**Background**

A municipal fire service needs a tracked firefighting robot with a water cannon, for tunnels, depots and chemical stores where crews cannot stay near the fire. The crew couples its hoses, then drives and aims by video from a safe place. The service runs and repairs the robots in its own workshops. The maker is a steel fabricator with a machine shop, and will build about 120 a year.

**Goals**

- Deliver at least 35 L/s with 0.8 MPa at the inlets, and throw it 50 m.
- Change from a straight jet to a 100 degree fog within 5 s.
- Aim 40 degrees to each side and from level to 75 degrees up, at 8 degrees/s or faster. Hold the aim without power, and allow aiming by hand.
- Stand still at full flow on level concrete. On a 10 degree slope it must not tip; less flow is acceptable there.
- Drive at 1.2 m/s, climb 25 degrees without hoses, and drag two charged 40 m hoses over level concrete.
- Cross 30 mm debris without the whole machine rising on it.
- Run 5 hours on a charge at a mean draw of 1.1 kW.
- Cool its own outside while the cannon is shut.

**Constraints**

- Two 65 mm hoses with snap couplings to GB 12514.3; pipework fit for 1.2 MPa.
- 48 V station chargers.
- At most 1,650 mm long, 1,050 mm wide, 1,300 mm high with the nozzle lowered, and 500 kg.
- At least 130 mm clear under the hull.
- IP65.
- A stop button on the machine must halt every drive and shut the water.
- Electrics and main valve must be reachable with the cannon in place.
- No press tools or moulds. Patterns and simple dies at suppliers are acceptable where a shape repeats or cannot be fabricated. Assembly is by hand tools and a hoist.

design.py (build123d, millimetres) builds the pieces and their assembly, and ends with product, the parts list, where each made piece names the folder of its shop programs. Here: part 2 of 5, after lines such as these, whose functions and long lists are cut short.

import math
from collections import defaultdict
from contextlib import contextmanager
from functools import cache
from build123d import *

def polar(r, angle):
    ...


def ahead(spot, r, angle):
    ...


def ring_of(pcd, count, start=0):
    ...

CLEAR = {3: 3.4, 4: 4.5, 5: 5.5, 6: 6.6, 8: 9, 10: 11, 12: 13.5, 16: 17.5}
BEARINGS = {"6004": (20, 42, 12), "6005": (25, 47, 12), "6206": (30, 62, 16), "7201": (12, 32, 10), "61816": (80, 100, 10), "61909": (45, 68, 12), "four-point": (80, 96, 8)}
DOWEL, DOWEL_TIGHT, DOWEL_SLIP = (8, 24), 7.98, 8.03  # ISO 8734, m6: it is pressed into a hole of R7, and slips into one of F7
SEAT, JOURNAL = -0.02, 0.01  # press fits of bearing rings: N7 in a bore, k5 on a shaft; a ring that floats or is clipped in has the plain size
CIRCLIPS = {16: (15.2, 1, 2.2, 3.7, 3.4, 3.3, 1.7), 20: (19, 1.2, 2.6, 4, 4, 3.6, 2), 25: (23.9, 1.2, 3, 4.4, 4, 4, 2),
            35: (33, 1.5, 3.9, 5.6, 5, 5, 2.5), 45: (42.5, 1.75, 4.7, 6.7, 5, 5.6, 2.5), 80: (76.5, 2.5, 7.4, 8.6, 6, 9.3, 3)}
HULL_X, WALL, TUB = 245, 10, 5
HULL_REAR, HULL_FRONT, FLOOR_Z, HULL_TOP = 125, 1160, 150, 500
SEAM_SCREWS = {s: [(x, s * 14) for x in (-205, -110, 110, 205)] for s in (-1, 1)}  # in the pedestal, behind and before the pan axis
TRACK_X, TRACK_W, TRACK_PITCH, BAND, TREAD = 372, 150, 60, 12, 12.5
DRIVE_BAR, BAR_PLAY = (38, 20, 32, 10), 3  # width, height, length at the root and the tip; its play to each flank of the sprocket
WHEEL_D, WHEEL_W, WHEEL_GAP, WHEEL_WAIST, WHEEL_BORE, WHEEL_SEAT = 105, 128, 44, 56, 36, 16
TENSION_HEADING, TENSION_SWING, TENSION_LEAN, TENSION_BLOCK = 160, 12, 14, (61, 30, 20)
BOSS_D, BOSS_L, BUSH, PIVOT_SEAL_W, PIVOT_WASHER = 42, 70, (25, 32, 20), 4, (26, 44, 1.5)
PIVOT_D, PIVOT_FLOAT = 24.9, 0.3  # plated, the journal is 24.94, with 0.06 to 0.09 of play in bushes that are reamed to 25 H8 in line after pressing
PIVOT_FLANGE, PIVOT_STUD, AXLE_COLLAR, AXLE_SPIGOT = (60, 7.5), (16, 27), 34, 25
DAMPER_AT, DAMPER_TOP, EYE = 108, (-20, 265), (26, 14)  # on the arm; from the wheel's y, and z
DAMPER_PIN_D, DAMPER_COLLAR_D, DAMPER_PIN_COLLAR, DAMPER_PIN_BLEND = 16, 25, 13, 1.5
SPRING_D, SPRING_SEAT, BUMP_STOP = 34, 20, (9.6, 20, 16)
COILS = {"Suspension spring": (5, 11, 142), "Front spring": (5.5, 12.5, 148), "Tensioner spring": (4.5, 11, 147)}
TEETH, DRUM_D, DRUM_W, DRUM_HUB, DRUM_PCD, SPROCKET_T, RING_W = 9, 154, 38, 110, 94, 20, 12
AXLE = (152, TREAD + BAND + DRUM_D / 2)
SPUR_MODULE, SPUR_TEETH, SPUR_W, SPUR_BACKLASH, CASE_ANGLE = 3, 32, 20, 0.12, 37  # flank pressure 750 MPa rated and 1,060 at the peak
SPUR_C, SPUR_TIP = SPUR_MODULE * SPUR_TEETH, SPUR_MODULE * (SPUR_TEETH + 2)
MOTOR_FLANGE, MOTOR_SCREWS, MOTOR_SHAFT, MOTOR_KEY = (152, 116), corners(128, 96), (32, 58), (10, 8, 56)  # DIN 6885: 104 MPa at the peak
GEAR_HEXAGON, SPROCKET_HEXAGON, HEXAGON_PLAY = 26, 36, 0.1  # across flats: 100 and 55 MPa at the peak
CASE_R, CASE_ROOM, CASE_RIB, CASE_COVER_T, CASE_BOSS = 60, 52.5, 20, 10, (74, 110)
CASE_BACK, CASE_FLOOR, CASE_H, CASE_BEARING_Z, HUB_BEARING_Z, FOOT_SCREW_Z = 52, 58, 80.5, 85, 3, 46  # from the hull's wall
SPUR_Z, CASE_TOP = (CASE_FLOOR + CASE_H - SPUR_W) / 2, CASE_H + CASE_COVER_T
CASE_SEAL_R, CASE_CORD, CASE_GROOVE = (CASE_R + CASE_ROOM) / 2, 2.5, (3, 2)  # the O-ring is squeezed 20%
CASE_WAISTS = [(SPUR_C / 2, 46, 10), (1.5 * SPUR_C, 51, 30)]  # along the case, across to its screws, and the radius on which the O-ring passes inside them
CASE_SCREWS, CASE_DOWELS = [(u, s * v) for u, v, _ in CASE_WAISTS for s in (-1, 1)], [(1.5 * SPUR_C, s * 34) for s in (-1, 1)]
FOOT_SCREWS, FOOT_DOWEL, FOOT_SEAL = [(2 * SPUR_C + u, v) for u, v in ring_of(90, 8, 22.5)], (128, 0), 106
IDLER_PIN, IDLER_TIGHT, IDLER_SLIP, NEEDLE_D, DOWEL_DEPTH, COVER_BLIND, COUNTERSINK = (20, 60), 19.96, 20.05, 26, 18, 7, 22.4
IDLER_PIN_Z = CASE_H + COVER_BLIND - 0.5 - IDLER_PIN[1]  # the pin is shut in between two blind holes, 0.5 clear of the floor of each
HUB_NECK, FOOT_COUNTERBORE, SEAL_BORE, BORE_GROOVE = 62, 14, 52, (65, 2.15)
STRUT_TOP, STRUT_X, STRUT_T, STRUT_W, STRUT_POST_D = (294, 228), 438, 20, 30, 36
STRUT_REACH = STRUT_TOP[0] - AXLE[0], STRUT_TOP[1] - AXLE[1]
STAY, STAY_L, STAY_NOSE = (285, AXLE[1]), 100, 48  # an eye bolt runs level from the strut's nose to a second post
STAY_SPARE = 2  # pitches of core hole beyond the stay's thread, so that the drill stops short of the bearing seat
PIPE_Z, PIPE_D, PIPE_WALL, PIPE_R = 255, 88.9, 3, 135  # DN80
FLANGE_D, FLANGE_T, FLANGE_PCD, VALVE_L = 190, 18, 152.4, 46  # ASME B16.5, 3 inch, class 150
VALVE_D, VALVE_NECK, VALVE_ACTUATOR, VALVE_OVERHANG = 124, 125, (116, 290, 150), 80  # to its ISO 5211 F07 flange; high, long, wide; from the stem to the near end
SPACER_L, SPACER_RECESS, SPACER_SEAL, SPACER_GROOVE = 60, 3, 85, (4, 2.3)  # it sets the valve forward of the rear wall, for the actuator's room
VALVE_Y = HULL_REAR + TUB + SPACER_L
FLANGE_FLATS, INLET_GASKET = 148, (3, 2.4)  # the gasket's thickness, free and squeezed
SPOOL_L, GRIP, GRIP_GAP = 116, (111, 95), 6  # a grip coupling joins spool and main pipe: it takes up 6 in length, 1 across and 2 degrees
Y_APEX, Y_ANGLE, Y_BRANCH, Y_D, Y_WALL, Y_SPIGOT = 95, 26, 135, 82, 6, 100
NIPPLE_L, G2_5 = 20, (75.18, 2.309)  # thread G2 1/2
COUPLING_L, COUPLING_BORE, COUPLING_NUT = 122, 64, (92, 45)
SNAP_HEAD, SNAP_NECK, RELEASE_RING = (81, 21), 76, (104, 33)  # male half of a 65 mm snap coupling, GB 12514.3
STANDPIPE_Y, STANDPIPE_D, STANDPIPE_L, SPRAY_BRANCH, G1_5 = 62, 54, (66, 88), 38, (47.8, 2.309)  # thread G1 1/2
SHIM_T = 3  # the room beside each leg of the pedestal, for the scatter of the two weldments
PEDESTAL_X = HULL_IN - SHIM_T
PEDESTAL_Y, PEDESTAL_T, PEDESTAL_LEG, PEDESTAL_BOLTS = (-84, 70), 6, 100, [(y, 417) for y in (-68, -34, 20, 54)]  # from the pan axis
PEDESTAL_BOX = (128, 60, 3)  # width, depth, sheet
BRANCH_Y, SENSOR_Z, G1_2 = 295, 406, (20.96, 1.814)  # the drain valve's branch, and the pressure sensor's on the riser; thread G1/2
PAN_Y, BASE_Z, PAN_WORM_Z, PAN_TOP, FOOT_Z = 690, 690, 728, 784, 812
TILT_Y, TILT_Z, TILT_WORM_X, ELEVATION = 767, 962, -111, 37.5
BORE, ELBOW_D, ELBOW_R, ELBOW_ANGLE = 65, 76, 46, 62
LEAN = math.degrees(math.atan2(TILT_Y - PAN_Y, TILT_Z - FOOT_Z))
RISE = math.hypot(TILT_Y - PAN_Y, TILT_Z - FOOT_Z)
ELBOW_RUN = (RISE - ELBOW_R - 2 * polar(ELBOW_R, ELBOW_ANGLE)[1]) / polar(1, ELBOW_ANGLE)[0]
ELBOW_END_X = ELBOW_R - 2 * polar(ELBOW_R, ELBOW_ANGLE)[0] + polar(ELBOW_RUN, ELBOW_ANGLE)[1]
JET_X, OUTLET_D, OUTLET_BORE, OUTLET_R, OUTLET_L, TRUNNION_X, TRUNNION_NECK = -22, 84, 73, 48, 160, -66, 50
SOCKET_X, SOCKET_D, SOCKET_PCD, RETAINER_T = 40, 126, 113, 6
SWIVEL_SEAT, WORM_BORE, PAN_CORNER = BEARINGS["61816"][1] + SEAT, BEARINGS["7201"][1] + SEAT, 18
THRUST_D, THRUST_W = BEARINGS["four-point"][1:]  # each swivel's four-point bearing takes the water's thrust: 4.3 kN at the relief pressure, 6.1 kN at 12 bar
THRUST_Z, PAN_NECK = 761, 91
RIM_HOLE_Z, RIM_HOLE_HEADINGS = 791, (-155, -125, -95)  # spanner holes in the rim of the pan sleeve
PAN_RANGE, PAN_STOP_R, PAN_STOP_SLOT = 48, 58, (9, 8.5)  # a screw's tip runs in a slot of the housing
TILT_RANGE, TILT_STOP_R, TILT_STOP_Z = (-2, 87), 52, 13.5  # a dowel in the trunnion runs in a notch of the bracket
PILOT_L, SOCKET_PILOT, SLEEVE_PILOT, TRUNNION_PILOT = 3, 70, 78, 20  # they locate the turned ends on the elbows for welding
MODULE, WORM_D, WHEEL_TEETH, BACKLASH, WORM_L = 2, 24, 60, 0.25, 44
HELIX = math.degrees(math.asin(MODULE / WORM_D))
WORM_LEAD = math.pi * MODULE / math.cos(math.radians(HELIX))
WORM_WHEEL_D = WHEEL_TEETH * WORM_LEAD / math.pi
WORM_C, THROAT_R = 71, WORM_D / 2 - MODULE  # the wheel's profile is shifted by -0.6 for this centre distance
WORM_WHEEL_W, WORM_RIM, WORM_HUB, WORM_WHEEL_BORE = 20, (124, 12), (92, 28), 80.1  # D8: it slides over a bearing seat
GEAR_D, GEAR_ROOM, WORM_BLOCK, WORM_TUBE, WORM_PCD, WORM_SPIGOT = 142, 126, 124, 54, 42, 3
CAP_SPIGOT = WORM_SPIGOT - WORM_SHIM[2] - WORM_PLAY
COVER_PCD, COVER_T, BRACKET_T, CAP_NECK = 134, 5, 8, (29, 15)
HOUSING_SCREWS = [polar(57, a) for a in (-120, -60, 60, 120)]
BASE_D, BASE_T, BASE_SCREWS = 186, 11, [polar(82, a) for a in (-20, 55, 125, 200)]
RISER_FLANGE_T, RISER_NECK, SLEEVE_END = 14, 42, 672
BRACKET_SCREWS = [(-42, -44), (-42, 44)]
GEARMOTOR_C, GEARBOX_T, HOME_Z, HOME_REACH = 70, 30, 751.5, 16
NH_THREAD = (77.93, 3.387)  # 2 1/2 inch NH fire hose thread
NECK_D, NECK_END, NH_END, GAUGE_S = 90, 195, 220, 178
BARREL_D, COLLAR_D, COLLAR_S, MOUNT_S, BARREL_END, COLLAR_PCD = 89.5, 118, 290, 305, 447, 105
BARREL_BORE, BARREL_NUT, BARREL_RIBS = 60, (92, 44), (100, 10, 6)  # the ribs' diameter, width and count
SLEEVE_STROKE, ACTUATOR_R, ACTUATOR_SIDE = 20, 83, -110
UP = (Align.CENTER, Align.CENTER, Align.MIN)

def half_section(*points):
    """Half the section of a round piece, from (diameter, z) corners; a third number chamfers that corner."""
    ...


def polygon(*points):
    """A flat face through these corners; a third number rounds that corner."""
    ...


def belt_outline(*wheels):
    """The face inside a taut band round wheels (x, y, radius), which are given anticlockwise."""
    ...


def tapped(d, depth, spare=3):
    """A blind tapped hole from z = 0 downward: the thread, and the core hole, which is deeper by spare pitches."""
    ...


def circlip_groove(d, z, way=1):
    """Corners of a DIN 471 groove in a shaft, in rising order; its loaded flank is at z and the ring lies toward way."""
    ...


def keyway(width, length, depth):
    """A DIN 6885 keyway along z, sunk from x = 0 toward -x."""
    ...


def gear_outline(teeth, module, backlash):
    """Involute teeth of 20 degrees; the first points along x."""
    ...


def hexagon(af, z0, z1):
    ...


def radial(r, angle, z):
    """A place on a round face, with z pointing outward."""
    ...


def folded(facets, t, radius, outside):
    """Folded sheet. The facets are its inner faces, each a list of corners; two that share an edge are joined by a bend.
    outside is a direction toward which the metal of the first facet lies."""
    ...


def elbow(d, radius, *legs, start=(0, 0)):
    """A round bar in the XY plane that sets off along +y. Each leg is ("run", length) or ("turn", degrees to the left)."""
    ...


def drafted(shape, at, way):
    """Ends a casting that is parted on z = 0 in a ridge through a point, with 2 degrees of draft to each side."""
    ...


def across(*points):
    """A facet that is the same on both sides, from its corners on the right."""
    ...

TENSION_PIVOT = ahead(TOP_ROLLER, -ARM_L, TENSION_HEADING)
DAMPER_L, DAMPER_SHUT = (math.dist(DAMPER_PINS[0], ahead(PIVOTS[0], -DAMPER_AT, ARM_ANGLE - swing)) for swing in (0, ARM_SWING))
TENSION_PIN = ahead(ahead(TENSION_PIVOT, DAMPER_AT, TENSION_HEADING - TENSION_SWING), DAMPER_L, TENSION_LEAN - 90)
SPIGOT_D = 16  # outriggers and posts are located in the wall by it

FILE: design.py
def make_arm_boss():  # it is bored H7 after it is welded into its arm
    with BuildPart() as part:
        revolve(half_section((BUSH[1], 0, 0.5), (BOSS_D, 0, 0.5), (BOSS_D, BOSS_L, 0.5), (BUSH[1], BOSS_L, 0.5)), Axis.Z)
    return part.part


BOSS_Z = PIVOT_FLANGE[1] + PIVOT_WASHER[2]
PIVOT_SHOULDER = BOSS_Z + BOSS_L + PIVOT_WASHER[2] + PIVOT_FLOAT
PIVOT_END, GREASE_Z = PIVOT_SHOULDER + 23, BOSS_Z + BOSS_L - PIVOT_SEAL_W - BUSH[2] - 2


def make_pivot_pin():  # 465 MPa under a blow of 5.9 kN on its wheel
    (flange, t), (stud, length) = PIVOT_FLANGE, PIVOT_STUD
    with BuildPart() as part:
        revolve(half_section((0, -length), (stud, -length, 1.3), (stud, 0), (flange, 0), (flange, t, 1), (PIVOT_D, t), (PIVOT_D, PIVOT_SHOULDER - 1.5), (PIVOT_D - 1.2, PIVOT_SHOULDER),
                             (stud, PIVOT_SHOULDER), (stud, PIVOT_END, 1.3), (0, PIVOT_END)), Axis.Z)
        with Locations((0, 0, PIVOT_END)):  # grease enters between the bushes, and leaves past the seals
            Hole(6 / 2, 7)
            Hole(5 / 2, PIVOT_END - GREASE_Z + 2)
        with Locations(radial(0, 0, GREASE_Z)):
            Cylinder(3 / 2, PIVOT_D, align=UP, mode=Mode.SUBTRACT)
    return part.part


DAMPER_CLIP = DAMPER_PIN_COLLAR + EYE[1] + 0.7


def make_damper_pin():
    d, collar, end = DAMPER_PIN_D, DAMPER_COLLAR_D, DAMPER_CLIP + 3.5
    with BuildPart() as part:
        revolve(half_section((0, -7), (12, -7, 0.5), (12, 0), (collar, 0), (collar, DAMPER_PIN_COLLAR), (d, DAMPER_PIN_COLLAR), *circlip_groove(d, DAMPER_CLIP), (d, end, 0.6), (0, end)), Axis.Z)
        shoulder = part.edges().filter_by(GeomType.CIRCLE).filter_by_position(Axis.Z, DAMPER_PIN_COLLAR - 0.1, DAMPER_PIN_COLLAR + 0.1)
        fillet(shoulder.sort_by(SortBy.RADIUS)[0], DAMPER_PIN_BLEND)
    return part.part


SPRING_L = DAMPER_L - 2 * SPRING_SEAT
TENSIONER_SPRING_L = math.dist(TENSION_PIN, ahead(TENSION_PIVOT, DAMPER_AT, TENSION_HEADING)) - 2 * SPRING_SEAT


def coil_spring(name, length):
    with BuildPart() as part:
        Cylinder(SPRING_D / 2, length, align=UP)
        Hole(SPRING_D / 2 - COILS[name][0])
    return part.part


def make_suspension_spring():
    return coil_spring("Suspension spring", SPRING_L)


def make_front_spring():
    return coil_spring("Front spring", SPRING_L)


def make_tensioner_spring():
    return coil_spring("Tensioner spring", TENSIONER_SPRING_L)


DRUM_NECK, DRUM_SCREWS = (WHEEL_GAP - SPROCKET_T) / 2, ring_of(DRUM_PCD, 3, 60)
DRUM_L, RING_L, RING_SCREW_Z, SHANK_ROOM, DRUM_HOLE = DRUM_NECK + DRUM_W, DRUM_NECK + RING_W, 17, 6, (6.2, 10)


def make_track_sprocket():  # its flanks lie parallel to the drive bars'
    _, height, foot, tip = DRIVE_BAR
    root, rim, mouth = DRUM_D / 2 - height - 2, DRUM_D / 2 + 2, foot / 2 + BAR_PLAY
    floor = mouth - (rim - root) * (foot - tip) / 2 / (height + 2)
    with BuildPart() as part:
        with BuildSketch() as plate:
            Circle(DRUM_D / 2 - 0.2)
            with PolarLocations(0, TEETH):
                add(polygon((root, -floor, 4), (rim, -mouth), (rim, mouth), (root, floor, 4)), mode=Mode.SUBTRACT)
            fillet(plate.vertices().filter_by(lambda v: math.hypot(v.X, v.Y) > DRUM_D / 2 - 1), 5)
            with Locations(DRUM_SCREWS):
                Circle(6 / 2, mode=Mode.SUBTRACT)
        extrude(amount=SPROCKET_T)
        add(hexagon(SPROCKET_HEXAGON, 0, SPROCKET_T), mode=Mode.SUBTRACT)
        with Locations(DRUM_SCREWS):
            Cylinder(CLEAR[6] / 2, SHANK_ROOM, align=UP, mode=Mode.SUBTRACT)  # room for the screws' plain shanks
    return part.part


def make_sprocket_drum():
    with BuildPart() as part:
        revolve(half_section((35.2, 0, 0.5), (DRUM_HUB, 0, 1), (DRUM_HUB, DRUM_NECK), (DRUM_D, DRUM_NECK, 2), (DRUM_D, DRUM_L, 2), (35.2, DRUM_L, 0.5)), Axis.Z)
        with Locations(DRUM_SCREWS):
            Cylinder(DRUM_HOLE[0] / 2, DRUM_HOLE[1], align=UP, mode=Mode.SUBTRACT)  # the tips of the support ring's screws take it round
    return part.part


def make_support_ring():  # it carries the track's inner half, and shrouds the shaft seal
    shroud = CASE_BOSS[0] + 4
    with BuildPart() as part:
        revolve(half_section((48.1, 0), (DRUM_HUB, 0, 1), (DRUM_HUB, DRUM_NECK), (DRUM_D, DRUM_NECK, 2), (DRUM_D, RING_L, 2), (shroud, RING_L, 1.5), (shroud, 4), (48.1, 4)), Axis.Z)
        with Locations([(x, y, RING_L) for x, y in DRUM_SCREWS]):
            CounterBoreHole(CLEAR[6] / 2, 5.5, RING_L - RING_SCREW_Z)
    return part.part


GEAR_CLIP, SPROCKET_Z, SHAFT_END = SPUR_Z + 4.5, TRACK_X - SPROCKET_T / 2 - HULL_X, STRUT_X - HULL_X + 13
DRUM_CLIP = SPROCKET_Z + SPROCKET_T + DRUM_L + 0.6  # end float for the plate's thickness, and for the drum when warm
# Across flats, the diameter that they are milled from, and their two ends
SHAFT_HEXAGONS = [(GEAR_HEXAGON - HEXAGON_PLAY, 29.6, GEAR_CLIP + 1, CASE_BEARING_Z + 0.5), (SPROCKET_HEXAGON - HEXAGON_PLAY, 41, SPROCKET_Z, SPROCKET_Z + SPROCKET_T - 0.5)]


def drive_shaft_section():
    (_, small, clip, seat), (_, large, collar, drum) = SHAFT_HEXAGONS
    strut, shoulder = STRUT_X - HULL_X, CASE_BEARING_Z + 16
    return half_section((0, SPUR_Z), (25, SPUR_Z, 0.8), *circlip_groove(25, GEAR_CLIP, -1), (25, clip), (small, clip, 0.5), (small, seat), (30 + JOURNAL, seat + 1), (30 + JOURNAL, shoulder),
                        (35, shoulder, 1), (35, collar - 4), (48, collar - 4), (48, collar), (large, collar), (large, drum, 0.5), (35, drum), *circlip_groove(35, DRUM_CLIP),
                        (35, strut - 0.5), (31, strut - 0.5), (31, strut), (25 + JOURNAL, strut), (25 + JOURNAL, SHAFT_END, 0.8), (0, SHAFT_END))


def make_drive_shaft():
    with BuildPart() as part:
        revolve(drive_shaft_section(), Axis.Z)
        for flats, d, start, end in SHAFT_HEXAGONS:
            add(hexagon(d + 2, start, end) - hexagon(flats, start, end), mode=Mode.SUBTRACT)
    return part.part


def spur_gear(section):
    """The teeth on a turned blank; z counts from the hull's wall."""
    with BuildPart() as part:
        revolve(section, Axis.Z)
        with BuildSketch(Plane.XY.offset(SPUR_Z)):
            Circle(SPUR_TIP / 2 + 1)
            add(gear_outline(SPUR_TEETH, SPUR_MODULE, SPUR_BACKLASH), mode=Mode.SUBTRACT)
        extrude(amount=SPUR_W, mode=Mode.SUBTRACT)
    return part.part


SPUR_FACE, HUB_END, HUB_BORE, MOTOR_KEYWAY = SPUR_Z + SPUR_W, 1 - WALL, MOTOR_SHAFT[0] + 0.04, MOTOR_SHAFT[0] / 2 + 3.3
SPUR_RIM = (SPUR_TIP, SPUR_Z), (SPUR_TIP, SPUR_FACE)


def input_gear_section(stock=0):
    hub, bore = BEARINGS["61909"][0] + stock, HUB_BORE - stock
    groove = [(d + stock * (d == 45), z) for d, z in circlip_groove(45, HUB_BEARING_Z, -1)]
    return half_section((bore, HUB_END, 1.5 + stock / 2), (hub, HUB_END, 0.5 + stock / 2), *groove, (hub, CASE_FLOOR), (52, CASE_FLOOR), (52, SPUR_Z), *SPUR_RIM, (bore, SPUR_FACE))


def make_input_gear():  # it runs in its own two bearings, and the motor's shaft plugs into it
    with BuildPart() as part:
        add(spur_gear(input_gear_section()))
        with Locations((0, 0, HUB_END)):
            Box(MOTOR_KEYWAY, MOTOR_KEY[0], SPUR_FACE - HUB_END, align=(Align.MIN, Align.CENTER, Align.MIN), mode=Mode.SUBTRACT)  # keyway DIN 6885
    return part.part


def idler_gear_section(stock=0):
    bore = NEEDLE_D + SEAT - stock
    return half_section((bore, SPUR_Z, 0.5 + stock / 2), *SPUR_RIM, (bore, SPUR_FACE, 0.5 + stock / 2))


def make_idler_gear():
    return spur_gear(idler_gear_section())


def axle_gear_section():
    bore = GEAR_HEXAGON - 1
    return half_section((bore, GEAR_CLIP), (38, GEAR_CLIP), (38, SPUR_Z), *SPUR_RIM, (40, SPUR_FACE), (40, CASE_BEARING_Z), (bore, CASE_BEARING_Z))


def make_axle_gear():
    with BuildPart() as part:
        add(spur_gear(axle_gear_section()))
        add(hexagon(GEAR_HEXAGON, GEAR_CLIP, CASE_BEARING_Z), mode=Mode.SUBTRACT)
    return part.part


def case_oval(r):
    """The face within r of the line from the axle to the motor."""
    return belt_outline((0, 0, r), (2 * SPUR_C, 0, r))


def case_seal_line(out=0):
    """The face inside the O-ring, which hugs the three gears and leaves the cover's screws outside; out moves its edge."""
    with BuildSketch() as lobes:
        with Locations([(k * SPUR_C, 0) for k in range(3)]):
            Circle(CASE_SEAL_R + out)
        for u, _, radius in CASE_WAISTS:
            fillet(lobes.vertices().filter_by(lambda v: abs(v.X - u) < 0.1), radius - out)
    return lobes.sketch.face()


def case_foot():
    """It stands on the hull's wall round the motor, with a rib for the idler's pin."""
    with BuildSketch() as foot:
        with Locations((2 * SPUR_C, 0)):
            Circle(CASE_R)
        add(belt_outline((SPUR_C, 0, CASE_RIB), (2 * SPUR_C, 0, CASE_RIB)))
        fillet(foot.vertices().filter_by(lambda v: SPUR_C + 1 < v.X < 2 * SPUR_C), 12)
    return foot.sketch


def make_gear_case():  # it is packed with grease
    _, bore, width = BEARINGS["61909"]
    with BuildPart() as part:
        extrude(Pos(0, 0, CASE_BACK) * case_oval(CASE_R), CASE_H - CASE_BACK)
        extrude(case_foot(), CASE_BACK)
        with Locations([(k * SPUR_C, 0, CASE_FLOOR) for k in range(3)]):
            Cylinder(CASE_ROOM, CASE_H, align=UP, mode=Mode.SUBTRACT)
        groove = case_seal_line(CASE_GROOVE[0] / 2) - case_seal_line(-CASE_GROOVE[0] / 2)
        extrude(Pos(0, 0, CASE_H) * groove, -CASE_GROOVE[1], mode=Mode.SUBTRACT)
        with Locations((2 * SPUR_C, 0)):
            Hole(HUB_NECK / 2)
            add(make_ring(*(FOOT_SEAL + CASE_CORD + s * CASE_GROOVE[0] for s in (-1, 1)), CASE_GROOVE[1]), mode=Mode.SUBTRACT)  # a second O-ring seals the foot to the hull
            Cylinder((bore + SEAT) / 2, HUB_BEARING_Z + width, align=UP, mode=Mode.SUBTRACT)  # it also centres the motor's pilot
            with Locations((0, 0, CASE_FLOOR - width)):
                Cylinder((bore + SEAT) / 2, width, align=UP, mode=Mode.SUBTRACT)
        with Locations((SPUR_C, 0, IDLER_PIN_Z - 0.5)):
            Cylinder(IDLER_TIGHT / 2, CASE_H, align=UP, mode=Mode.SUBTRACT)
        with Locations([(x, y, CASE_FLOOR) for x, y in FOOT_SCREWS]):
            CounterBoreHole(CLEAR[8] / 2, FOOT_COUNTERBORE / 2, CASE_FLOOR - FOOT_SCREW_Z)
        with Locations([(x, y, CASE_H) for x, y in CASE_SCREWS]):
            add(tapped(10, 18), mode=Mode.SUBTRACT)
        with Locations(*[(x, y, CASE_H) for x, y in CASE_DOWELS], (*FOOT_DOWEL, 0)):
            Cylinder(DOWEL_TIGHT / 2, 2 * (DOWEL_DEPTH + 1), mode=Mode.SUBTRACT)
    return part.part


# The posts of strut and stay, from the axle and along the case
COVER_POSTS = [tuple((Vector(spot) - Vector(AXLE)).rotate(Axis.Z, -CASE_ANGLE))[:2] for spot in (STRUT_TOP, STAY)]


def make_gear_cover_right():  # boss and posts are welded in tight all round
    with BuildPart() as part:
        with BuildSketch():
            add(case_oval(CASE_R))
            add(belt_outline((SPUR_C, 0, CASE_ROOM), (*COVER_POSTS[1], 24)))
            Circle(CASE_BOSS[0] / 2 + 0.15, mode=Mode.SUBTRACT)
            with Locations(COVER_POSTS):
                Circle(SPIGOT_D / 2 + 0.15, mode=Mode.SUBTRACT)
            with Locations(CASE_SCREWS):
                Circle(CLEAR[10] / 2, mode=Mode.SUBTRACT)
        extrude(amount=CASE_COVER_T)
        for spots, d in (([(SPUR_C, 0)], IDLER_SLIP), (CASE_DOWELS, DOWEL_SLIP)):  # the holes inside the O-ring are blind
            with Locations(spots):
                Cylinder(d / 2, COVER_BLIND, align=UP, mode=Mode.SUBTRACT)
        with Locations([(x, y, CASE_COVER_T) for x, y in CASE_SCREWS[:2]]):
            CounterSinkHole(CLEAR[10] / 2, COUNTERSINK / 2, counter_sink_angle=90)  # under the support ring
    return part.part


def make_gear_cover_left():
    return mirror(make_gear_cover_right(), Plane.XZ)


def make_axle_boss():  # it has the bearing's seat with a DIN 472 groove, and the seal's bore
    seat, (d, top), (_, bore, width), (groove, t) = CASE_BEARING_Z, CASE_BOSS, BEARINGS["6206"], BORE_GROOVE
    with BuildPart() as part:
        revolve(half_section((bore, CASE_H), (d, CASE_H), (d, top, 1), (SEAL_BORE, top), (SEAL_BORE, seat + width), (bore, seat + width), (bore, seat), (groove, seat), (groove, seat - t),
                             (bore, seat - t)), Axis.Z)
    return part.part


def make_axle_strut_right():
    """Its origin lies on the axle, with x forward and y up."""
    with BuildPart() as part:
        with BuildSketch():
            add(belt_outline((0, 0, STRUT_W / 2), (*STRUT_REACH, STRUT_W / 2)))
            add(polygon((0, -28), (STAY_NOSE, -11, 3), (STAY_NOSE, 28), (0, 20)))
            Circle(31)
            Circle(41 / 2, mode=Mode.SUBTRACT)
            with Locations(STRUT_REACH):
                Circle(CLEAR[10] / 2, mode=Mode.SUBTRACT)
        extrude(amount=STRUT_T)
        Cylinder((47 + SEAT) / 2, 12, align=UP, mode=Mode.SUBTRACT)
        with Locations(Plane((STAY_NOSE, 0, STRUT_T / 2), z_dir=(1, 0, 0))):
            add(tapped(10, 18, STAY_SPARE), mode=Mode.SUBTRACT)
    return part.part


def make_axle_strut_left():
    return mirror(make_axle_strut_right(), Plane.XZ)


# ---------------------------------------------------------------- waterway

def y_piece(d, stock=0):
    """The manifold's three legs, as bars that meet in mitres; stock lengthens them."""
    mitre, branch = Plane((0, 0, 0), z_dir=(*polar(1, Y_ANGLE / 2 - 90), 0)), Plane((0, 0, 0), z_dir=(*polar(1, Y_ANGLE - 90), 0))
    trunk = Solid.make_cylinder(d / 2, Y_END + stock + d, Plane((0, Y_END + stock, 0), x_dir=(-1, 0, 0), z_dir=(0, -1, 0))).split(mitre, Keep.BOTTOM)
    leg = Solid.make_cylinder(d / 2, Y_BRANCH + stock + d, Plane(branch.offset(-d).origin, x_dir=(*polar(1, Y_ANGLE), 0), z_dir=branch.z_dir)).split(mitre)
    half = trunk.split(Plane.YZ).fuse(leg.split(Plane.YZ))
    return half.fuse(half.mirror(Plane.YZ)).clean()


Y_FACE, Y_END = HULL_REAR - INLET_GASKET[1] - Y_APEX, HULL_REAR + TUB + SPACER_RECESS - Y_APEX
STANDPIPE_HOLE = 48


def flange_outline():
    """The manifold's flange has two flats, to clear the inlet housing."""
    return (Face(Wire.make_circle(FLANGE_D / 2)) & Face.make_rect(2 * FLANGE_D, FLANGE_FLATS)).face()


def y_flange(stock=0):
    back = Y_FACE - FLANGE_T - 2
    return drafted(Solid.extrude(Plane.XZ.offset(-Y_FACE - stock) * flange_outline(), (0, -FLANGE_T - 3 - stock, 0)), (0, back, 0), (0, -1, 0))


def make_y_manifold():
    with BuildPart() as part:
        add(y_piece(Y_D))
        add(y_flange())
        with Locations(Plane((0, Y_FACE, 0), z_dir=(0, 1, 0))):
            Cylinder(Y_SPIGOT / 2, Y_END - Y_FACE, align=UP)  # it centres the valve's spacer and meets its O-ring
        add(y_piece(Y_D - 2 * Y_WALL, 5), mode=Mode.SUBTRACT)
        with Locations((0, STANDPIPE_Y - Y_APEX)):
            Cylinder(STANDPIPE_HOLE / 2, Y_D, align=UP, mode=Mode.SUBTRACT)
        with BuildSketch(Plane.XZ.offset(-Y_FACE)):
            with Locations(ring_of(FLANGE_PCD, 4, 45)):
                Circle(16 / 2)
        extrude(amount=FLANGE_T + 2, mode=Mode.SUBTRACT)
    return part.part


def make_inlet_gasket():
    with BuildPart() as part:
        extrude(flange_outline(), INLET_GASKET[0])
        Hole(Y_SPIGOT / 2 + 0.5)
        with Locations(ring_of(FLANGE_PCD, 4, 45)):
            Hole(CLEAR[16] / 2)
    return part.part


def make_standpipe():  # it feeds the relief valve and the spray, ahead of the main valve
    (neck, top), spigot = STANDPIPE_L, STANDPIPE_HOLE - 0.2
    with BuildPart() as part:
        revolve(half_section((38, -11), (spigot, -11, 0.5), (spigot, 0), (STANDPIPE_D, 0), (STANDPIPE_D, neck - 5, 1), (44.5, neck - 5), (44.5, neck), (G1_5[0], neck, 1.5), (G1_5[0], top, 1.6),
                             (38, top)), Axis.Z)
        with Locations(radial(0, 0, SPRAY_BRANCH)):
            Cylinder(16 / 2, STANDPIPE_D, align=UP, mode=Mode.SUBTRACT)
    return part.part


NIPPLE_END = NIPPLE_L + 24
SEAT_RIM, STRAINER_RIM, SPANNER_HOLE = (71.5, 3), 1, (7, 4, 12)  # the hole's diameter, depth and height
NUT_HOLES = [radial(COUPLING_NUT[0] / 2, angle, SPANNER_HOLE[2]) for angle in (90, 270)]  # for a pin spanner
COUPLING_GASKET = (2, 1.6)  # free and squeezed
SPIGOT_START = NIPPLE_END - NIPPLE_L + SEAT_RIM[1] + STRAINER_RIM + COUPLING_GASKET[1]
RELEASE_TRAVEL = COUPLING_L - SNAP_HEAD[1] - COUPLING_NUT[1] - RELEASE_RING[1]


def make_inlet_nipple():
    with BuildPart() as part:
        revolve(half_section((66, 0), (Y_D, 0), (102, 4), (102, 8), (96, 8), (96, 11), (102, 11), (102, NIPPLE_L - 4, 1), (72, NIPPLE_L - 4), (72, NIPPLE_L + 1), (G2_5[0], NIPPLE_L + 1, 1.5),
                             (G2_5[0], NIPPLE_END, 1.6), (COUPLING_BORE, NIPPLE_END), (COUPLING_BORE, 4)), Axis.Z)
    return part.part


def make_coupling_nut():
    d, length = COUPLING_NUT
    with BuildPart() as part:
        revolve(half_section((G2_5[0], 0, 1), (d, 0, 1), (d, 24), (d - 4, 26), (d - 4, length, 1), (G2_5[0], length, 1)), Axis.Z)
        with Locations(NUT_HOLES):
            Cylinder(SPANNER_HOLE[0] / 2, 2 * SPANNER_HOLE[1], mode=Mode.SUBTRACT)
    return part.part


def make_coupling_gasket():  # it seals the strainer's rim to the coupling, as the clapper's seat does on the other side
    with BuildPart() as part:
        Cylinder(SEAT_RIM[0] / 2, COUPLING_GASKET[0], align=UP)
        Hole(COUPLING_BORE / 2)
    return part.part


def make_hose_coupling():
    """It stays on the robot, where it clamps gasket, strainer and clapper seat; the claws of the hose's half snap in behind its head."""
    (head, length), nut = SNAP_HEAD, COUPLING_NUT[1]
    with BuildPart() as part:
        revolve(half_section((COUPLING_BORE, SPIGOT_START), (G2_5[0], SPIGOT_START, 1.6), (G2_5[0], nut, 1.5), (72, nut), (72, nut + 5), (SNAP_NECK, nut + 5), (SNAP_NECK, COUPLING_L - length),
                             (head, COUPLING_L - length), (head, COUPLING_L - 5), (head - 5, COUPLING_L), (COUPLING_BORE, COUPLING_L, 1)), Axis.Z)
    return part.part


def make_release_ring():
    """Pushed toward the head, it lifts the claws and frees the hose."""
    (flange, length), bore = RELEASE_RING, SNAP_NECK + 0.3
    with BuildPart() as part:
        revolve(half_section((bore, 0, 0.5), (flange, 0, 1), (flange, 5, 1), (SNAP_HEAD[0] + 1, 5), (SNAP_HEAD[0] + 1, length - 4), (SNAP_HEAD[0] - 2, length), (bore, length)), Axis.Z)
    return part.part


def valve_spacer_section():
    recess, waist = Y_SPIGOT + 0.2, 90
    return half_section((80, SPACER_RECESS), (recess, SPACER_RECESS), (recess, 0, 0.5), (VALVE_D, 0, 1), (VALVE_D, 12), (waist, 12), (waist, SPACER_L - 8), (VALVE_D, SPACER_L - 8),
                        (VALVE_D, SPACER_L, 1), (80, SPACER_L))


def make_valve_spacer():
    with BuildPart() as part:
        revolve(valve_spacer_section(), Axis.Z)
        with Locations((0, 0, SPACER_RECESS)):
            add(make_ring(*(SPACER_SEAL + 3 + s * SPACER_GROOVE[0] for s in (-1, 1)), SPACER_GROOVE[1]), mode=Mode.SUBTRACT)
    return part.part


SPOOL_START = VALVE_Y + VALVE_L + FLANGE_T - 8
PIPE_START, RISER_END = SPOOL_START + SPOOL_L + GRIP_GAP, BASE_Z - RISER_NECK + 8


def make_pipe_spool():
    with BuildPart() as part:
        Cylinder(PIPE_D / 2, SPOOL_L, align=UP)
        Hole(PIPE_D / 2 - PIPE_WALL)
        with Locations(radial(0, 180, BRANCH_Y - SPOOL_START)):
            Cylinder(16 / 2, PIPE_D, align=UP, mode=Mode.SUBTRACT)  # to the drain valve
    return part.part


SENSOR_HOLE = Pos(PIPE_Z - SENSOR_Z, PAN_Y - PIPE_START, PIPE_D / 2)


def make_main_pipe():
    legs = ("run", PAN_Y - PIPE_R - PIPE_START), ("turn", 90), ("run", RISER_END - PIPE_Z - PIPE_R)
    with BuildPart() as part:
        add(elbow(PIPE_D, PIPE_R, *legs))
        add(elbow(PIPE_D - 2 * PIPE_WALL, PIPE_R, *legs), mode=Mode.SUBTRACT)
        with Locations(SENSOR_HOLE):
            Hole(16 / 2, PIPE_D / 2)
    return part.part


def make_pipe_flange():
    with BuildPart() as part:
        revolve(half_section((80, 0), (FLANGE_D, 0, 1), (FLANGE_D, FLANGE_T, 1), (PIPE_D + 0.4, FLANGE_T), (PIPE_D + 0.4, FLANGE_T - 8), (80, FLANGE_T - 8)), Axis.Z)
        with Locations(ring_of(FLANGE_PCD, 4, 45)):
            Hole(CLEAR[16] / 2)
    return part.part


BRANCH_L = 30

def make_branch_socket():
    with BuildPart() as part:
        revolve(half_section((11, -3), (15.8, -3), (15.8, 0), (30, 3), (30, BRANCH_L, 1), (G1_2[0], BRANCH_L), (G1_2[0], 12), (19.1, 12), (19.1, 7), (11, 7)), Axis.Z)
    return part.part


def make_pedestal():  # its square edges carry the lids' gaskets out to the walls
    with BuildPart() as part:
        extrude(polygon(*across(*[(PEDESTAL_X, y) for y in PEDESTAL_Y])), -PEDESTAL_T)
        Hole(PIPE_D / 2 + 0.15)
        with Locations(SEAM_SCREWS[-1] + SEAM_SCREWS[1]):
            Hole(5 / 2)
    return part.part


def make_pedestal_leg():
    with BuildPart() as part:
        with BuildSketch():
            with Locations((PEDESTAL_Y[0], HULL_TOP - PEDESTAL_LEG)):
                Rectangle(PEDESTAL_Y[1] - PEDESTAL_Y[0], PEDESTAL_LEG - PEDESTAL_T, align=Align.MIN)
            with Locations(PEDESTAL_BOLTS):
                Circle(CLEAR[10] / 2, mode=Mode.SUBTRACT)
        extrude(amount=PEDESTAL_T)
    return part.part


def make_pedestal_box():
    """Under the pedestal, from leg to leg, it closes a torsion box that holds the pipe at two levels: the jet's 832 N m twist it 0.03 degrees, with 9 MPa."""
    (width, depth, t), x = PEDESTAL_BOX, PEDESTAL_X - PEDESTAL_T
    line = [(-width / 2 + t, 0), (-width / 2 + t, t - depth), (width / 2 - t, t - depth), (width / 2 - t, 0)]
    rear, floor, front = (across((x, *a), (x, *b)) for a, b in zip(line, line[1:]))
    with BuildPart() as part:
        add(folded([floor, rear, front], t, t + 1, (0, 0, -1)))
        Hole(PIPE_D / 2 + 0.15)
    return part.part


def make_pedestal_shim():
    """It drops over the loose bolts, flush with the wall's top under the lids' gaskets."""
    # It is also cut from each stock sheet down to 0.5, so that a pack fills any gap to within 0.2; the nominal one is drawn
    with BuildPart() as part:
        with BuildSketch():
            with Locations((PEDESTAL_Y[0], HULL_TOP - PEDESTAL_LEG)):
                Rectangle(PEDESTAL_Y[1] - PEDESTAL_Y[0], PEDESTAL_LEG, align=Align.MIN)
            with Locations([(y, z - 15) for y, z in PEDESTAL_BOLTS]):
                SlotCenterToCenter(30, CLEAR[10], rotation=90, mode=Mode.SUBTRACT)
        extrude(amount=SHIM_T)
    return part.part


RISER_BOSS, WHEEL_CLIP = PAN_WORM_Z - WORM_HUB[1] / 2 - CIRCLIPS[80][1] - BASE_Z, PAN_WORM_Z - WORM_HUB[1] / 2


def make_riser_flange():
    low, seat = -RISER_NECK, RISER_BOSS - 10
    with BuildPart() as part:
        revolve(half_section((PIPE_D + 0.4, low), (104, low, 1), (104, -RISER_FLANGE_T), (BASE_D, -RISER_FLANGE_T, 1), (BASE_D, 0, 1), (GEAR_ROOM - 0.1, 0), (GEAR_ROOM - 0.1, RISER_BOSS, 1),
                             (SWIVEL_SEAT, RISER_BOSS, 0.5), (SWIVEL_SEAT, seat), (92, seat), (92, seat - 1), (80.2, seat - 1, 1.5), (80.2, SLEEVE_END - BASE_Z - 2), (72, SLEEVE_END - BASE_Z - 2),
                             (72, low + 8), (PIPE_D + 0.4, low + 8)), Axis.Z)
        with Locations(BASE_SCREWS):
            Hole(10 / 2)
    return part.part


# ---------------------------------------------------------------- monitor

def o_ring_groove(d, z):
    """Corners of the groove for a 3 mm O-ring in a spigot, centred on z."""
    return (d, z - 2), (d - 4.8, z - 2), (d - 4.8, z + 2), (d, z + 2)


def worm_block_plan():
    with BuildSketch() as plan:
        Circle(GEAR_D / 2)
        Rectangle(WORM_BLOCK, WORM_C + WORM_TUBE / 2, align=(Align.CENTER, Align.MAX))
        fillet(plan.vertices().filter_by(lambda v: -WORM_C < v.Y < 0), 9)
    return plan.sketch


def worm_block(corner):
    """The wheel's case with the block that carries the worm; the back of that is rounded."""
    with BuildPart() as block:
        extrude(worm_block_plan(), WORM_TUBE / 2, both=True)
        with BuildSketch(Plane.YZ):
            for s in (-1, 1):
                with Locations((corner - WORM_C - WORM_TUBE / 2, s * (WORM_TUBE / 2 - corner))):
                    Rectangle(corner + 1, corner + 1, align=(Align.MAX, Align.MIN if s > 0 else Align.MAX))
                    Circle(corner, mode=Mode.SUBTRACT)
        extrude(amount=WORM_BLOCK, both=True, mode=Mode.SUBTRACT)
    return block.part


def worm_room():
    """The bore for the worm and its two bearings, and the screws at both ends."""
    half = WORM_BLOCK / 2
    with BuildPart() as room:
        Cylinder(WORM_BORE / 2, WORM_BLOCK)
        with Locations(Pos(0, 0, half), Location((0, 0, -half), (180, 0, 0))), Locations(ring_of(WORM_PCD, 4, 45)):
            add(tapped(4, 11))
    return Plane((0, -WORM_C, 0), x_dir=(0, 1, 0), z_dir=(1, 0, 0)) * room.part


def base_outline():
    with BuildSketch() as base:
        Circle(BASE_D / 2)
        with Locations((0, -40)):
            Rectangle(2 * BASE_D, BASE_D, align=(Align.CENTER, Align.MAX), mode=Mode.SUBTRACT)
        Circle(GEAR_D / 2)
        fillet(base.vertices().filter_by(lambda v: abs(v.Y + 40) < 0.01), 9)
    return base.sketch


def pan_stop_slot():
    """Its ends stop an M8 screw at the ends of the pan's range."""
    half = PAN_RANGE - math.degrees((PAN_STOP_SLOT[0] - 8) / 2 / PAN_STOP_R)
    with BuildSketch() as slot:
        SlotArc(Edge.make_three_point_arc(*[polar(PAN_STOP_R, a) for a in (-half, 0, half)]), PAN_STOP_SLOT[0])
    return slot.sketch


PAN_NIPPLE = radial(GEAR_D / 2, -60, (THRUST_Z + THRUST_W + PAN_TOP - 10) / 2 - PAN_WORM_Z)  # it feeds the room between the two bearings
# A nipple in the back of each worm's block greases the mesh
PAN_MESH_NIPPLE, TILT_MESH_NIPPLE = (Pos(0, -WORM_C) * Rot(lean, 0, 0) * Pos(0, 0, WORM_TUBE / 2) for lean in (90, 40))
MESH_WAY = (WORM_TUBE - WORM_BORE) / 2 + 3


def grease_way(length):
    """The thread for a grease nipple, and the hole behind it."""
    return tapped(6, 7) + Solid.make_cylinder(3 / 2, length, -Plane.XY)


def make_pan_housing():
    low, top, thrust = BASE_Z - PAN_WORM_Z, PAN_TOP - PAN_WORM_Z, THRUST_Z - PAN_WORM_Z
    with BuildPart() as part:
        add(worm_block(PAN_CORNER))
        extrude(Pos(0, 0, low) * base_outline(), BASE_T)
        with Locations((0, 0, low)):
            Cylinder(GEAR_D / 2, top - low, align=UP)
        revolve(half_section((0, low), (GEAR_ROOM, low), (GEAR_ROOM, thrust), (THRUST_D + 0.6, thrust), (THRUST_D + 0.6, thrust + THRUST_W), (PAN_NECK, thrust + THRUST_W), (PAN_NECK, top - 10),
                             (SWIVEL_SEAT, top - 10), (SWIVEL_SEAT, top), (0, top)), Axis.Z, mode=Mode.SUBTRACT)  # the thrust bearing is free sideways, and leaves the jet's moment to the radial one
        extrude(Pos(0, 0, top) * pan_stop_slot(), PAN_STOP_SLOT[1], dir=(0, 0, -1), mode=Mode.SUBTRACT)
        add([PAN_NIPPLE * grease_way(30), PAN_MESH_NIPPLE * grease_way(MESH_WAY)], mode=Mode.SUBTRACT)
        add(worm_room(), mode=Mode.SUBTRACT)
        with Locations([(x, y, low) for x, y in BASE_SCREWS]):
            Cylinder(CLEAR[10] / 2, BASE_T, align=UP, mode=Mode.SUBTRACT)
        with Locations(Plane((0, 0, HOME_Z - PAN_WORM_Z), z_dir=(-1, 0, 0))):
            Cylinder(12 / 2, GEAR_D, align=UP, mode=Mode.SUBTRACT)  # M12 x 1 for the home switch
    return part.part


def make_tilt_housing():
    half, hub = WORM_TUBE / 2, WORM_HUB[1] / 2
    with BuildPart() as part:
        add(worm_block(half))
        revolve(half_section((0, -half), (90, -half), (90, -hub - 10), (SWIVEL_SEAT, -hub - 10), (SWIVEL_SEAT, -hub), (GEAR_ROOM, -hub), (GEAR_ROOM, half), (0, half)), Axis.Z, mode=Mode.SUBTRACT)
        add(worm_room(), mode=Mode.SUBTRACT)
        add(TILT_MESH_NIPPLE * grease_way(MESH_WAY), mode=Mode.SUBTRACT)
        with Locations([(x, y, half) for x, y in COVER_SCREWS]):
            add(tapped(4, 8), mode=Mode.SUBTRACT)
        with Locations([(x, y, -half) for x, y in HOUSING_SCREWS]):
            Cylinder(6 / 2, half - hub, align=UP, mode=Mode.SUBTRACT)
    return part.part


TILT_SWITCH, COVER_SCREWS, JUNCTION_SCREWS, JUNCTION_GLANDS = (54, 0), ring_of(COVER_PCD, 6, 30), ring_of(56, 2, 10), (-50, 65, 235)


def make_tilt_cover():
    with BuildPart() as part:
        revolve(half_section((0, -3), (GEAR_ROOM - 0.2, -3, 0.5), (GEAR_ROOM - 0.2, 0), (GEAR_D, 0), (GEAR_D, COVER_T, 1), (0, COVER_T)), Axis.Z)
        with Locations(COVER_SCREWS):
            Hole(CLEAR[4] / 2)
        with Locations(JUNCTION_SCREWS):
            Hole(4 / 2)
        with Locations(TILT_SWITCH):
            Hole(12 / 2)  # M12 x 1 for the home switch
    return part.part


WORM_ROOT, WORM_DRIVE, WORM_TAIL = WORM_D - 2.5 * MODULE, -79, 102
WORM_JOURNAL = WORM_BLOCK / 2 - WORM_SPIGOT - 10, WORM_BLOCK / 2 - WORM_SPIGOT + 1


def worm_section(tail, stock=0):
    """The tilt worm has a tail for its handwheel; stock is left on the journals for grinding."""
    (seat, end), neck, journal = WORM_JOURNAL, WORM_ROOT - 1, 12 + JOURNAL + stock
    return half_section((0, WORM_DRIVE), (10, WORM_DRIVE, 0.5), (10, -end), (journal, -end, 0.5 + stock / 2), (journal, -seat), (neck, -seat), (neck, -WORM_L / 2), (WORM_D + 2 * MODULE, -WORM_L / 2),
                        (WORM_D + 2 * MODULE, WORM_L / 2), (neck, WORM_L / 2), (neck, seat), (journal, seat), (journal, end, 0.5 + stock / 2),
                        *([(10, end), (10, WORM_TAIL, 0.5), (0, WORM_TAIL)] if tail else [(0, end)]))


def worm(tail):
    slope, gap = math.tan(math.radians(20)), WORM_LEAD / 4 + BACKLASH / 2
    groove = Plane.XZ * polygon(*[(WORM_D / 2 + h, s * (gap + h * slope)) for s, h in ((-1, -1.25 * MODULE), (-1, MODULE + 0.3), (1, MODULE + 0.3), (1, -1.25 * MODULE))])
    turn = Solid.sweep(groove, Wire([Edge.make_helix(WORM_LEAD, WORM_LEAD, WORM_D / 2)]), is_frenet=True)
    with BuildPart() as part:
        revolve(worm_section(tail), Axis.Z)
        for k in range(-4, 4):
            add(Pos(0, 0, k * WORM_LEAD) * turn, mode=Mode.SUBTRACT)
        with Locations([(4, 0, z) for z in (WORM_DRIVE + 9, WORM_TAIL - 9)[:1 + tail]]):
            Box(2, 10, 18, align=(Align.MIN, Align.CENTER, Align.CENTER), mode=Mode.SUBTRACT)  # flats for the gearmotor and the handwheel
        if tail:
            with Locations((0, 0, WORM_TAIL)):
                add(tapped(4, 10), mode=Mode.SUBTRACT)
    return part.part


def make_pan_worm():
    return worm(tail=False)


def make_tilt_worm():
    return worm(tail=True)


WORM_TARGET = polar(52, 180)


def worm_wheel_section():
    (hub, length), (tip, rim) = WORM_HUB, WORM_RIM
    side = [(WORM_WHEEL_BORE, length / 2), (hub, length / 2), (hub, WORM_WHEEL_W / 2), (tip - 13, WORM_WHEEL_W / 2), (tip - 10, rim / 2), (tip, rim / 2)]
    return half_section(*[(d, -z) for d, z in side], *reversed(side))


def worm_wheel_gap(z):
    """The outline of one tooth gap, so far from the wheel's middle plane: what a hob of the worm's size cuts as the two turn together."""
    pitch_r, deepest, outside = WORM_WHEEL_D / 2, math.sqrt((WORM_D / 2 + 1.25 * MODULE) ** 2 - z * z), WORM_C - WORM_RIM[0] / 2 - 0.3
    corner = deepest - 0.25 * MODULE  # beyond it the hob's tips are rounded
    # A point of the hob's tooth lies h from its axis and so far along it; it cuts when it is so far from the middle of the mesh. The lead angle is the pitch line's
    along = lambda side, h: z * math.tan(math.radians(HELIX)) + side * (WORM_LEAD / 4 - (math.hypot(h, z) - WORM_D / 2) * math.tan(math.radians(20)))
    touch = lambda side, h: (WORM_C - pitch_r - h) * 0.02 / (along(side, h + 0.01) - along(side, h - 0.01))
    cut = lambda side, h, x=0: Vector(x, h - WORM_C, z).rotate(Axis.Z, math.degrees((along(side, h) - x) / pitch_r))
    heights = [outside + (corner - outside) * k / 3 for k in range(4)]
    left, right = ([*(cut(s, h, touch(s, h)) for h in heights), cut(0.9 * s, deepest - 0.15, 0.4 * touch(s, corner)), cut(0.5 * s, deepest)] for s in (-1, 1))
    return Wire([Edge.make_spline(left), Edge.make_line(left[-1], right[-1]), Edge.make_spline(right[::-1]), Edge.make_line(right[0], left[0])])


@cache
def make_worm_wheel():  # throated, it meets the worm along lines 11.5 long: two teeth bear 290 MPa at the rated 80 N m and 405 at the peak, of the bronze's 425
    gap = Solid.make_loft([worm_wheel_gap(k * (WORM_RIM[1] + 1) / 4) for k in range(-2, 3)])
    with BuildPart() as part:
        revolve(worm_wheel_section(), Axis.Z)
        Torus(WORM_C, THROAT_R, mode=Mode.SUBTRACT)
        with PolarLocations(0, WHEEL_TEETH, 180 / WHEEL_TEETH):
            add(gap, mode=Mode.SUBTRACT)
        Box(43.3, 8, WORM_HUB[1], align=(Align.MIN, Align.CENTER, Align.CENTER), mode=Mode.SUBTRACT)  # keyway DIN 6885, 8 x 7
        with Locations(WORM_TARGET):
            Hole(5 / 2)  # a steel screw here is the tilt's home flag
    return part.part


def worm_cap(*middle):
    with BuildPart() as part:
        revolve(half_section((24, -CAP_SPIGOT), (31.9, -CAP_SPIGOT, 0.3), (31.9, 0), (WORM_TUBE, 0), (WORM_TUBE, 6, 1), *middle), Axis.Z)
        with Locations(ring_of(WORM_PCD, 4, 45)):
            Hole(CLEAR[4] / 2)
    return part.part


def make_worm_cap():
    neck, top = CAP_NECK
    return worm_cap((neck, 6), (neck, top, 1), (22, top, 0.5), (22, -1), (24, -1))  # bored for a shaft seal


def make_blind_cap():
    return worm_cap((0, 6), (0, 0), (24, 0))


PAN_SEAL_Z, PAN_BEARING_Z = SLEEVE_END + 10, PAN_TOP - 10
RIM_HOLES = [radial(GEAR_D / 2 - 3, heading, RIM_HOLE_Z) for heading in RIM_HOLE_HEADINGS]


def make_pan_sleeve():
    """Its z is the height above the floor."""
    with BuildPart() as part:
        revolve(half_section((BORE, SLEEVE_END, 1), (80, SLEEVE_END, 1.5), *o_ring_groove(80, PAN_SEAL_Z), *circlip_groove(80, WHEEL_CLIP, -1), (80, PAN_TOP), (86, PAN_TOP),
                             (86, PAN_TOP + 1), (GEAR_D - 6, PAN_TOP + 1), (GEAR_D - 6, FOOT_Z - 14), (GEAR_D + 4, FOOT_Z - 14, 1), (GEAR_D + 4, FOOT_Z, 1), (BORE, FOOT_Z)), Axis.Z)
        with Locations((40, 0, PAN_WORM_Z)):
            add(keyway(8, 25, 4), mode=Mode.SUBTRACT)
        with Locations([(x, y, FOOT_Z) for x, y in BRACKET_SCREWS]):
            add(tapped(8, 16), mode=Mode.SUBTRACT)
        with Locations((0, -PAN_STOP_R, FOOT_Z)):
            Hole(8 / 2)  # for the stop screw
        with Locations(RIM_HOLES):
            Hole(SPANNER_HOLE[0] / 2, SPANNER_HOLE[1])
    return part.part


HOME_COLLAR_L = THRUST_Z - PAN_WORM_Z - WORM_HUB[1] / 2


def make_home_collar():
    with BuildPart() as part:
        revolve(half_section((80.2, 0, 0.5), (92, 0, 0.5), (92, HOME_COLLAR_L, 0.5), (80.2, HOME_COLLAR_L, 0.5)), Axis.Z)
        with Locations(Plane((0, 0, HOME_COLLAR_L / 2), z_dir=(-1, 0, 0))):
            Cylinder(5 / 2, 50, align=UP, mode=Mode.SUBTRACT)
    return part.part


def pan_elbow_bar(d, foot, head):
    """The S of the pan elbow; foot and head lengthen it."""
    return elbow(d, ELBOW_R, ("run", foot), ("turn", -ELBOW_ANGLE), ("run", ELBOW_RUN), ("turn", 90 + ELBOW_ANGLE), *[("run", head)] * bool(head), start=(0, -foot))


def make_pan_elbow():
    with BuildPart() as part:
        add(pan_elbow_bar(ELBOW_D, 25, 0))
        add(pan_elbow_bar(BORE, 30, 5), mode=Mode.SUBTRACT)
        split(bisect_by=Plane((0, 0, 0), z_dir=(0, *polar(1, LEAN))))
        with Locations(Plane((ELBOW_END_X, RISE, 0), z_dir=(1, 0, 0))):
            Cylinder(SOCKET_PILOT / 2, 2 * PILOT_L, mode=Mode.SUBTRACT)
    return part.part


SOCKET_L, SOCKET_SCREWS = ELBOW_END_X - SOCKET_X, ring_of(SOCKET_PCD, 6)[1:]
SOCKET_BORES = (THRUST_D, THRUST_W), (92, 14), (80.2, 31)  # diameter and depth, for the bearing, its retaining ring and the seal
SOCKET_NIPPLES = [radial(SOCKET_D / 2, angle, 10.5) for angle in (45, 100)]


def tilt_socket_section(stock=0):
    """Stock is left in the bores until it is welded to its elbow."""
    (seat, shoulder), (relief, mouth), (seal, floor) = [(d - stock, z - stock / 2) for d, z in SOCKET_BORES]
    pilot, tip = SOCKET_PILOT - 0.1, SOCKET_L + PILOT_L - 0.5
    return half_section((seat, 0), (SOCKET_D, 0, 1), (SOCKET_D, 17, 1), (94, 17), (94, SOCKET_L - 9), (ELBOW_D, SOCKET_L), (pilot, SOCKET_L), (pilot, tip), (BORE, tip), (BORE, floor), (seal, floor),
                        (seal, mouth, 1.5 + stock), (relief, mouth), (relief, shoulder), (seat, shoulder))


def make_tilt_socket():
    with BuildPart() as part:
        revolve(tilt_socket_section(), Axis.Z)
        with Locations(SOCKET_SCREWS):
            Cylinder(6 / 2, 17, align=UP, mode=Mode.SUBTRACT)
        add([place * grease_way(19) for place in SOCKET_NIPPLES], mode=Mode.SUBTRACT)
    return part.part


def make_bearing_retainer():
    with BuildPart() as part:
        with BuildSketch():
            Circle(SOCKET_D / 2)
            Circle(90 / 2, mode=Mode.SUBTRACT)
            with Locations(SOCKET_SCREWS):
                Circle(CLEAR[6] / 2, mode=Mode.SUBTRACT)
        extrude(amount=RETAINER_T)
    return part.part


TILT_SEAL_Z, TILT_SLEEVE_L = 22, 30


def tilt_sleeve_section(stock=0):
    """From the face of the socket, z inward; with stock, as it is welded on, before its journal is cut."""
    seam, pilot = JET_X + OUTLET_R - SOCKET_X, SLEEVE_PILOT - 0.1
    grooves = [] if stock else [*circlip_groove(80, THRUST_W), *o_ring_groove(80, TILT_SEAL_Z)]
    return half_section((BORE, 0), (OUTLET_BORE, seam), (OUTLET_BORE, seam - PILOT_L + 0.5), (pilot, seam - PILOT_L + 0.5), (pilot, seam), (OUTLET_D, seam), (OUTLET_D, -6), (86, -5), (86, stock / 2),
                        (80 + stock, stock / 2), *grooves, (80 + stock, TILT_SLEEVE_L, 1.5 + stock / 2), (BORE, TILT_SLEEVE_L, 1))


def make_tilt_sleeve():
    with BuildPart() as part:
        revolve(tilt_sleeve_section(), Axis.Z)
    return part.part


def outlet_bar(d, inlet, outlet):
    """The outlet elbow: it comes in along -x at x = OUTLET_R and leaves along +y; inlet and outlet lengthen it."""
    return Rot(0, 0, 90) * elbow(d, OUTLET_R, *[("run", inlet)] * bool(inlet), ("turn", -90), ("run", OUTLET_L - OUTLET_R + outlet), start=(0, -OUTLET_R - inlet))


def outlet_body(stock=0):
    """The elbow with the boss that carries the trunnion."""
    return outlet_bar(OUTLET_D, stock, stock) + Solid.make_cylinder(TRUNNION_NECK / 2, 76 + stock, Plane((TRUNNION_X - JET_X - stock, 0, 0), z_dir=(1, 0, 0)))


def make_outlet_elbow():
    with BuildPart() as part:
        add(outlet_body())
        add(outlet_bar(OUTLET_BORE, 5, 5), mode=Mode.SUBTRACT)
        for x, pilot in ((OUTLET_R, SLEEVE_PILOT), (TRUNNION_X - JET_X, TRUNNION_PILOT)):
            with Locations(Plane.YZ.offset(x)):
                Cylinder(pilot / 2, 2 * PILOT_L, mode=Mode.SUBTRACT)
    return part.part


TRUNNION_WHEEL = TRUNNION_X - TILT_WORM_X
TRUNNION_SEAT, TRUNNION_L = TRUNNION_WHEEL - WORM_HUB[1] / 2 - 10, TRUNNION_WHEEL + WORM_HUB[1] / 2 + 8
TILT_STOP = radial(TILT_STOP_R - DOWEL[1], 180 + sum(TILT_RANGE) / 2 - ELEVATION, TILT_STOP_Z)  # the dowel points down in the middle of the range


def trunnion_section(stock=0):
    """With stock, as it is welded on, before its journal is cut."""
    seat, pilot = TRUNNION_SEAT + stock / 2, TRUNNION_PILOT - 0.1
    groove = [] if stock else circlip_groove(80, TRUNNION_WHEEL + WORM_HUB[1] / 2)
    return half_section((0, 0.5 - PILOT_L), (pilot, 0.5 - PILOT_L), (pilot, 0), (TRUNNION_NECK, 0), (TRUNNION_NECK, 4), (86, 8), (86, seat), (80 + stock, seat), *groove,
                        (80 + stock, TRUNNION_L, 1 + stock / 2), (0, TRUNNION_L))


def make_trunnion():
    with BuildPart() as part:
        revolve(trunnion_section(), Axis.Z)
        with Locations((0, 0, TRUNNION_SEAT)):
            Cylinder(62 / 2, TRUNNION_L, align=UP, mode=Mode.SUBTRACT)
        with Locations((40, 0, TRUNNION_WHEEL)):
            add(keyway(8, 25, 4), mode=Mode.SUBTRACT)
        with Locations(TILT_STOP * Pos(0, 0, -1)):
            Cylinder(DOWEL_TIGHT / 2, DOWEL[1], align=UP, mode=Mode.SUBTRACT)
    return part.part


def tilt_stop_notch():
    """What the stop dowel sweeps below the axis."""
    half = (TILT_RANGE[1] - TILT_RANGE[0]) / 2
    apex = DOWEL[0] / 2 / math.sin(math.radians(half))
    with BuildSketch() as notch:
        add(Pos(0, apex) * polygon((0, 0), *[polar(2 * TILT_STOP_R, a - 90) for a in (-half, half)]))
        Circle(TILT_STOP_R + 1.5, mode=Mode.INTERSECT)
    return notch.sketch


def make_tilt_bracket():
    """Its origin lies on the pan axis, on top of the sleeve. Its holes are wide: the housing finds its place on the trunnion before the screws are tightened."""
    x, y, z, t = TILT_WORM_X + WORM_TUBE / 2 + BRACKET_T, TILT_Y - PAN_Y, TILT_Z - FOOT_Z, BRACKET_T
    foot = [(x, -62, t), (x, 62, t), (-22, 62, t), (-22, -62, t)]
    wall = [(x, v, w) for v, w in ((-62, t), (62, t), (62, 37), (y + 72, z - 40), (y + 72, z + 75), (y - 72, z + 75), (y - 72, z - 55), (16, 80), (16, 37), (-62, 37))]
    with BuildPart() as part:
        add(folded([wall, foot], t, 15, (-1, 0, 0)))
        with BuildSketch(Plane.YZ.offset(x)):
            with Locations((y, z)):
                Rectangle(200, 100, align=(Align.CENTER, Align.MIN))
                Circle(72, mode=Mode.SUBTRACT)
                Circle(92 / 2)
                add(tilt_stop_notch())
                with Locations([spot[::-1] for spot in HOUSING_SCREWS]):
                    Circle(8 / 2)
        extrude(amount=-t, mode=Mode.SUBTRACT)
        Cylinder(50, 2 * t, mode=Mode.SUBTRACT)
        with Locations(BRACKET_SCREWS):
            Cylinder(11 / 2, 2 * t, mode=Mode.SUBTRACT)
    return part.part


# The nozzle's pieces: z is the distance from the tilt axis, x points up from the jet

def make_nozzle_neck():
    with BuildPart() as part:
        revolve(half_section((BARREL_BORE, OUTLET_L + 12), (OUTLET_BORE, OUTLET_L), (OUTLET_D, OUTLET_L), (NECK_D, OUTLET_L + 8), (NECK_D, NECK_END - 6, 1), (72.5, NECK_END - 6), (72.5, NECK_END + 1), (NH_THREAD[0], NECK_END + 1, 2.3),
                             (NH_THREAD[0], NH_END, 1.6), (BARREL_BORE, NH_END)), Axis.Z)
        with Locations(Plane((0, 0, GAUGE_S), z_dir=(1, 0, 0))):
            Cylinder(9.73 / 2, NECK_D, align=UP, mode=Mode.SUBTRACT)  # G1/8 for the gauge
    return part.part


SPIDER_D, BARREL_SEAL_S, BARREL_START = 66, 385, NECK_END - 3  # the spider's pocket leaves the gasket a land 4 wide, opposite the neck's end
COLLAR_SCREWS = ring_of(COLLAR_PCD, 3, ACTUATOR_SIDE + 60)
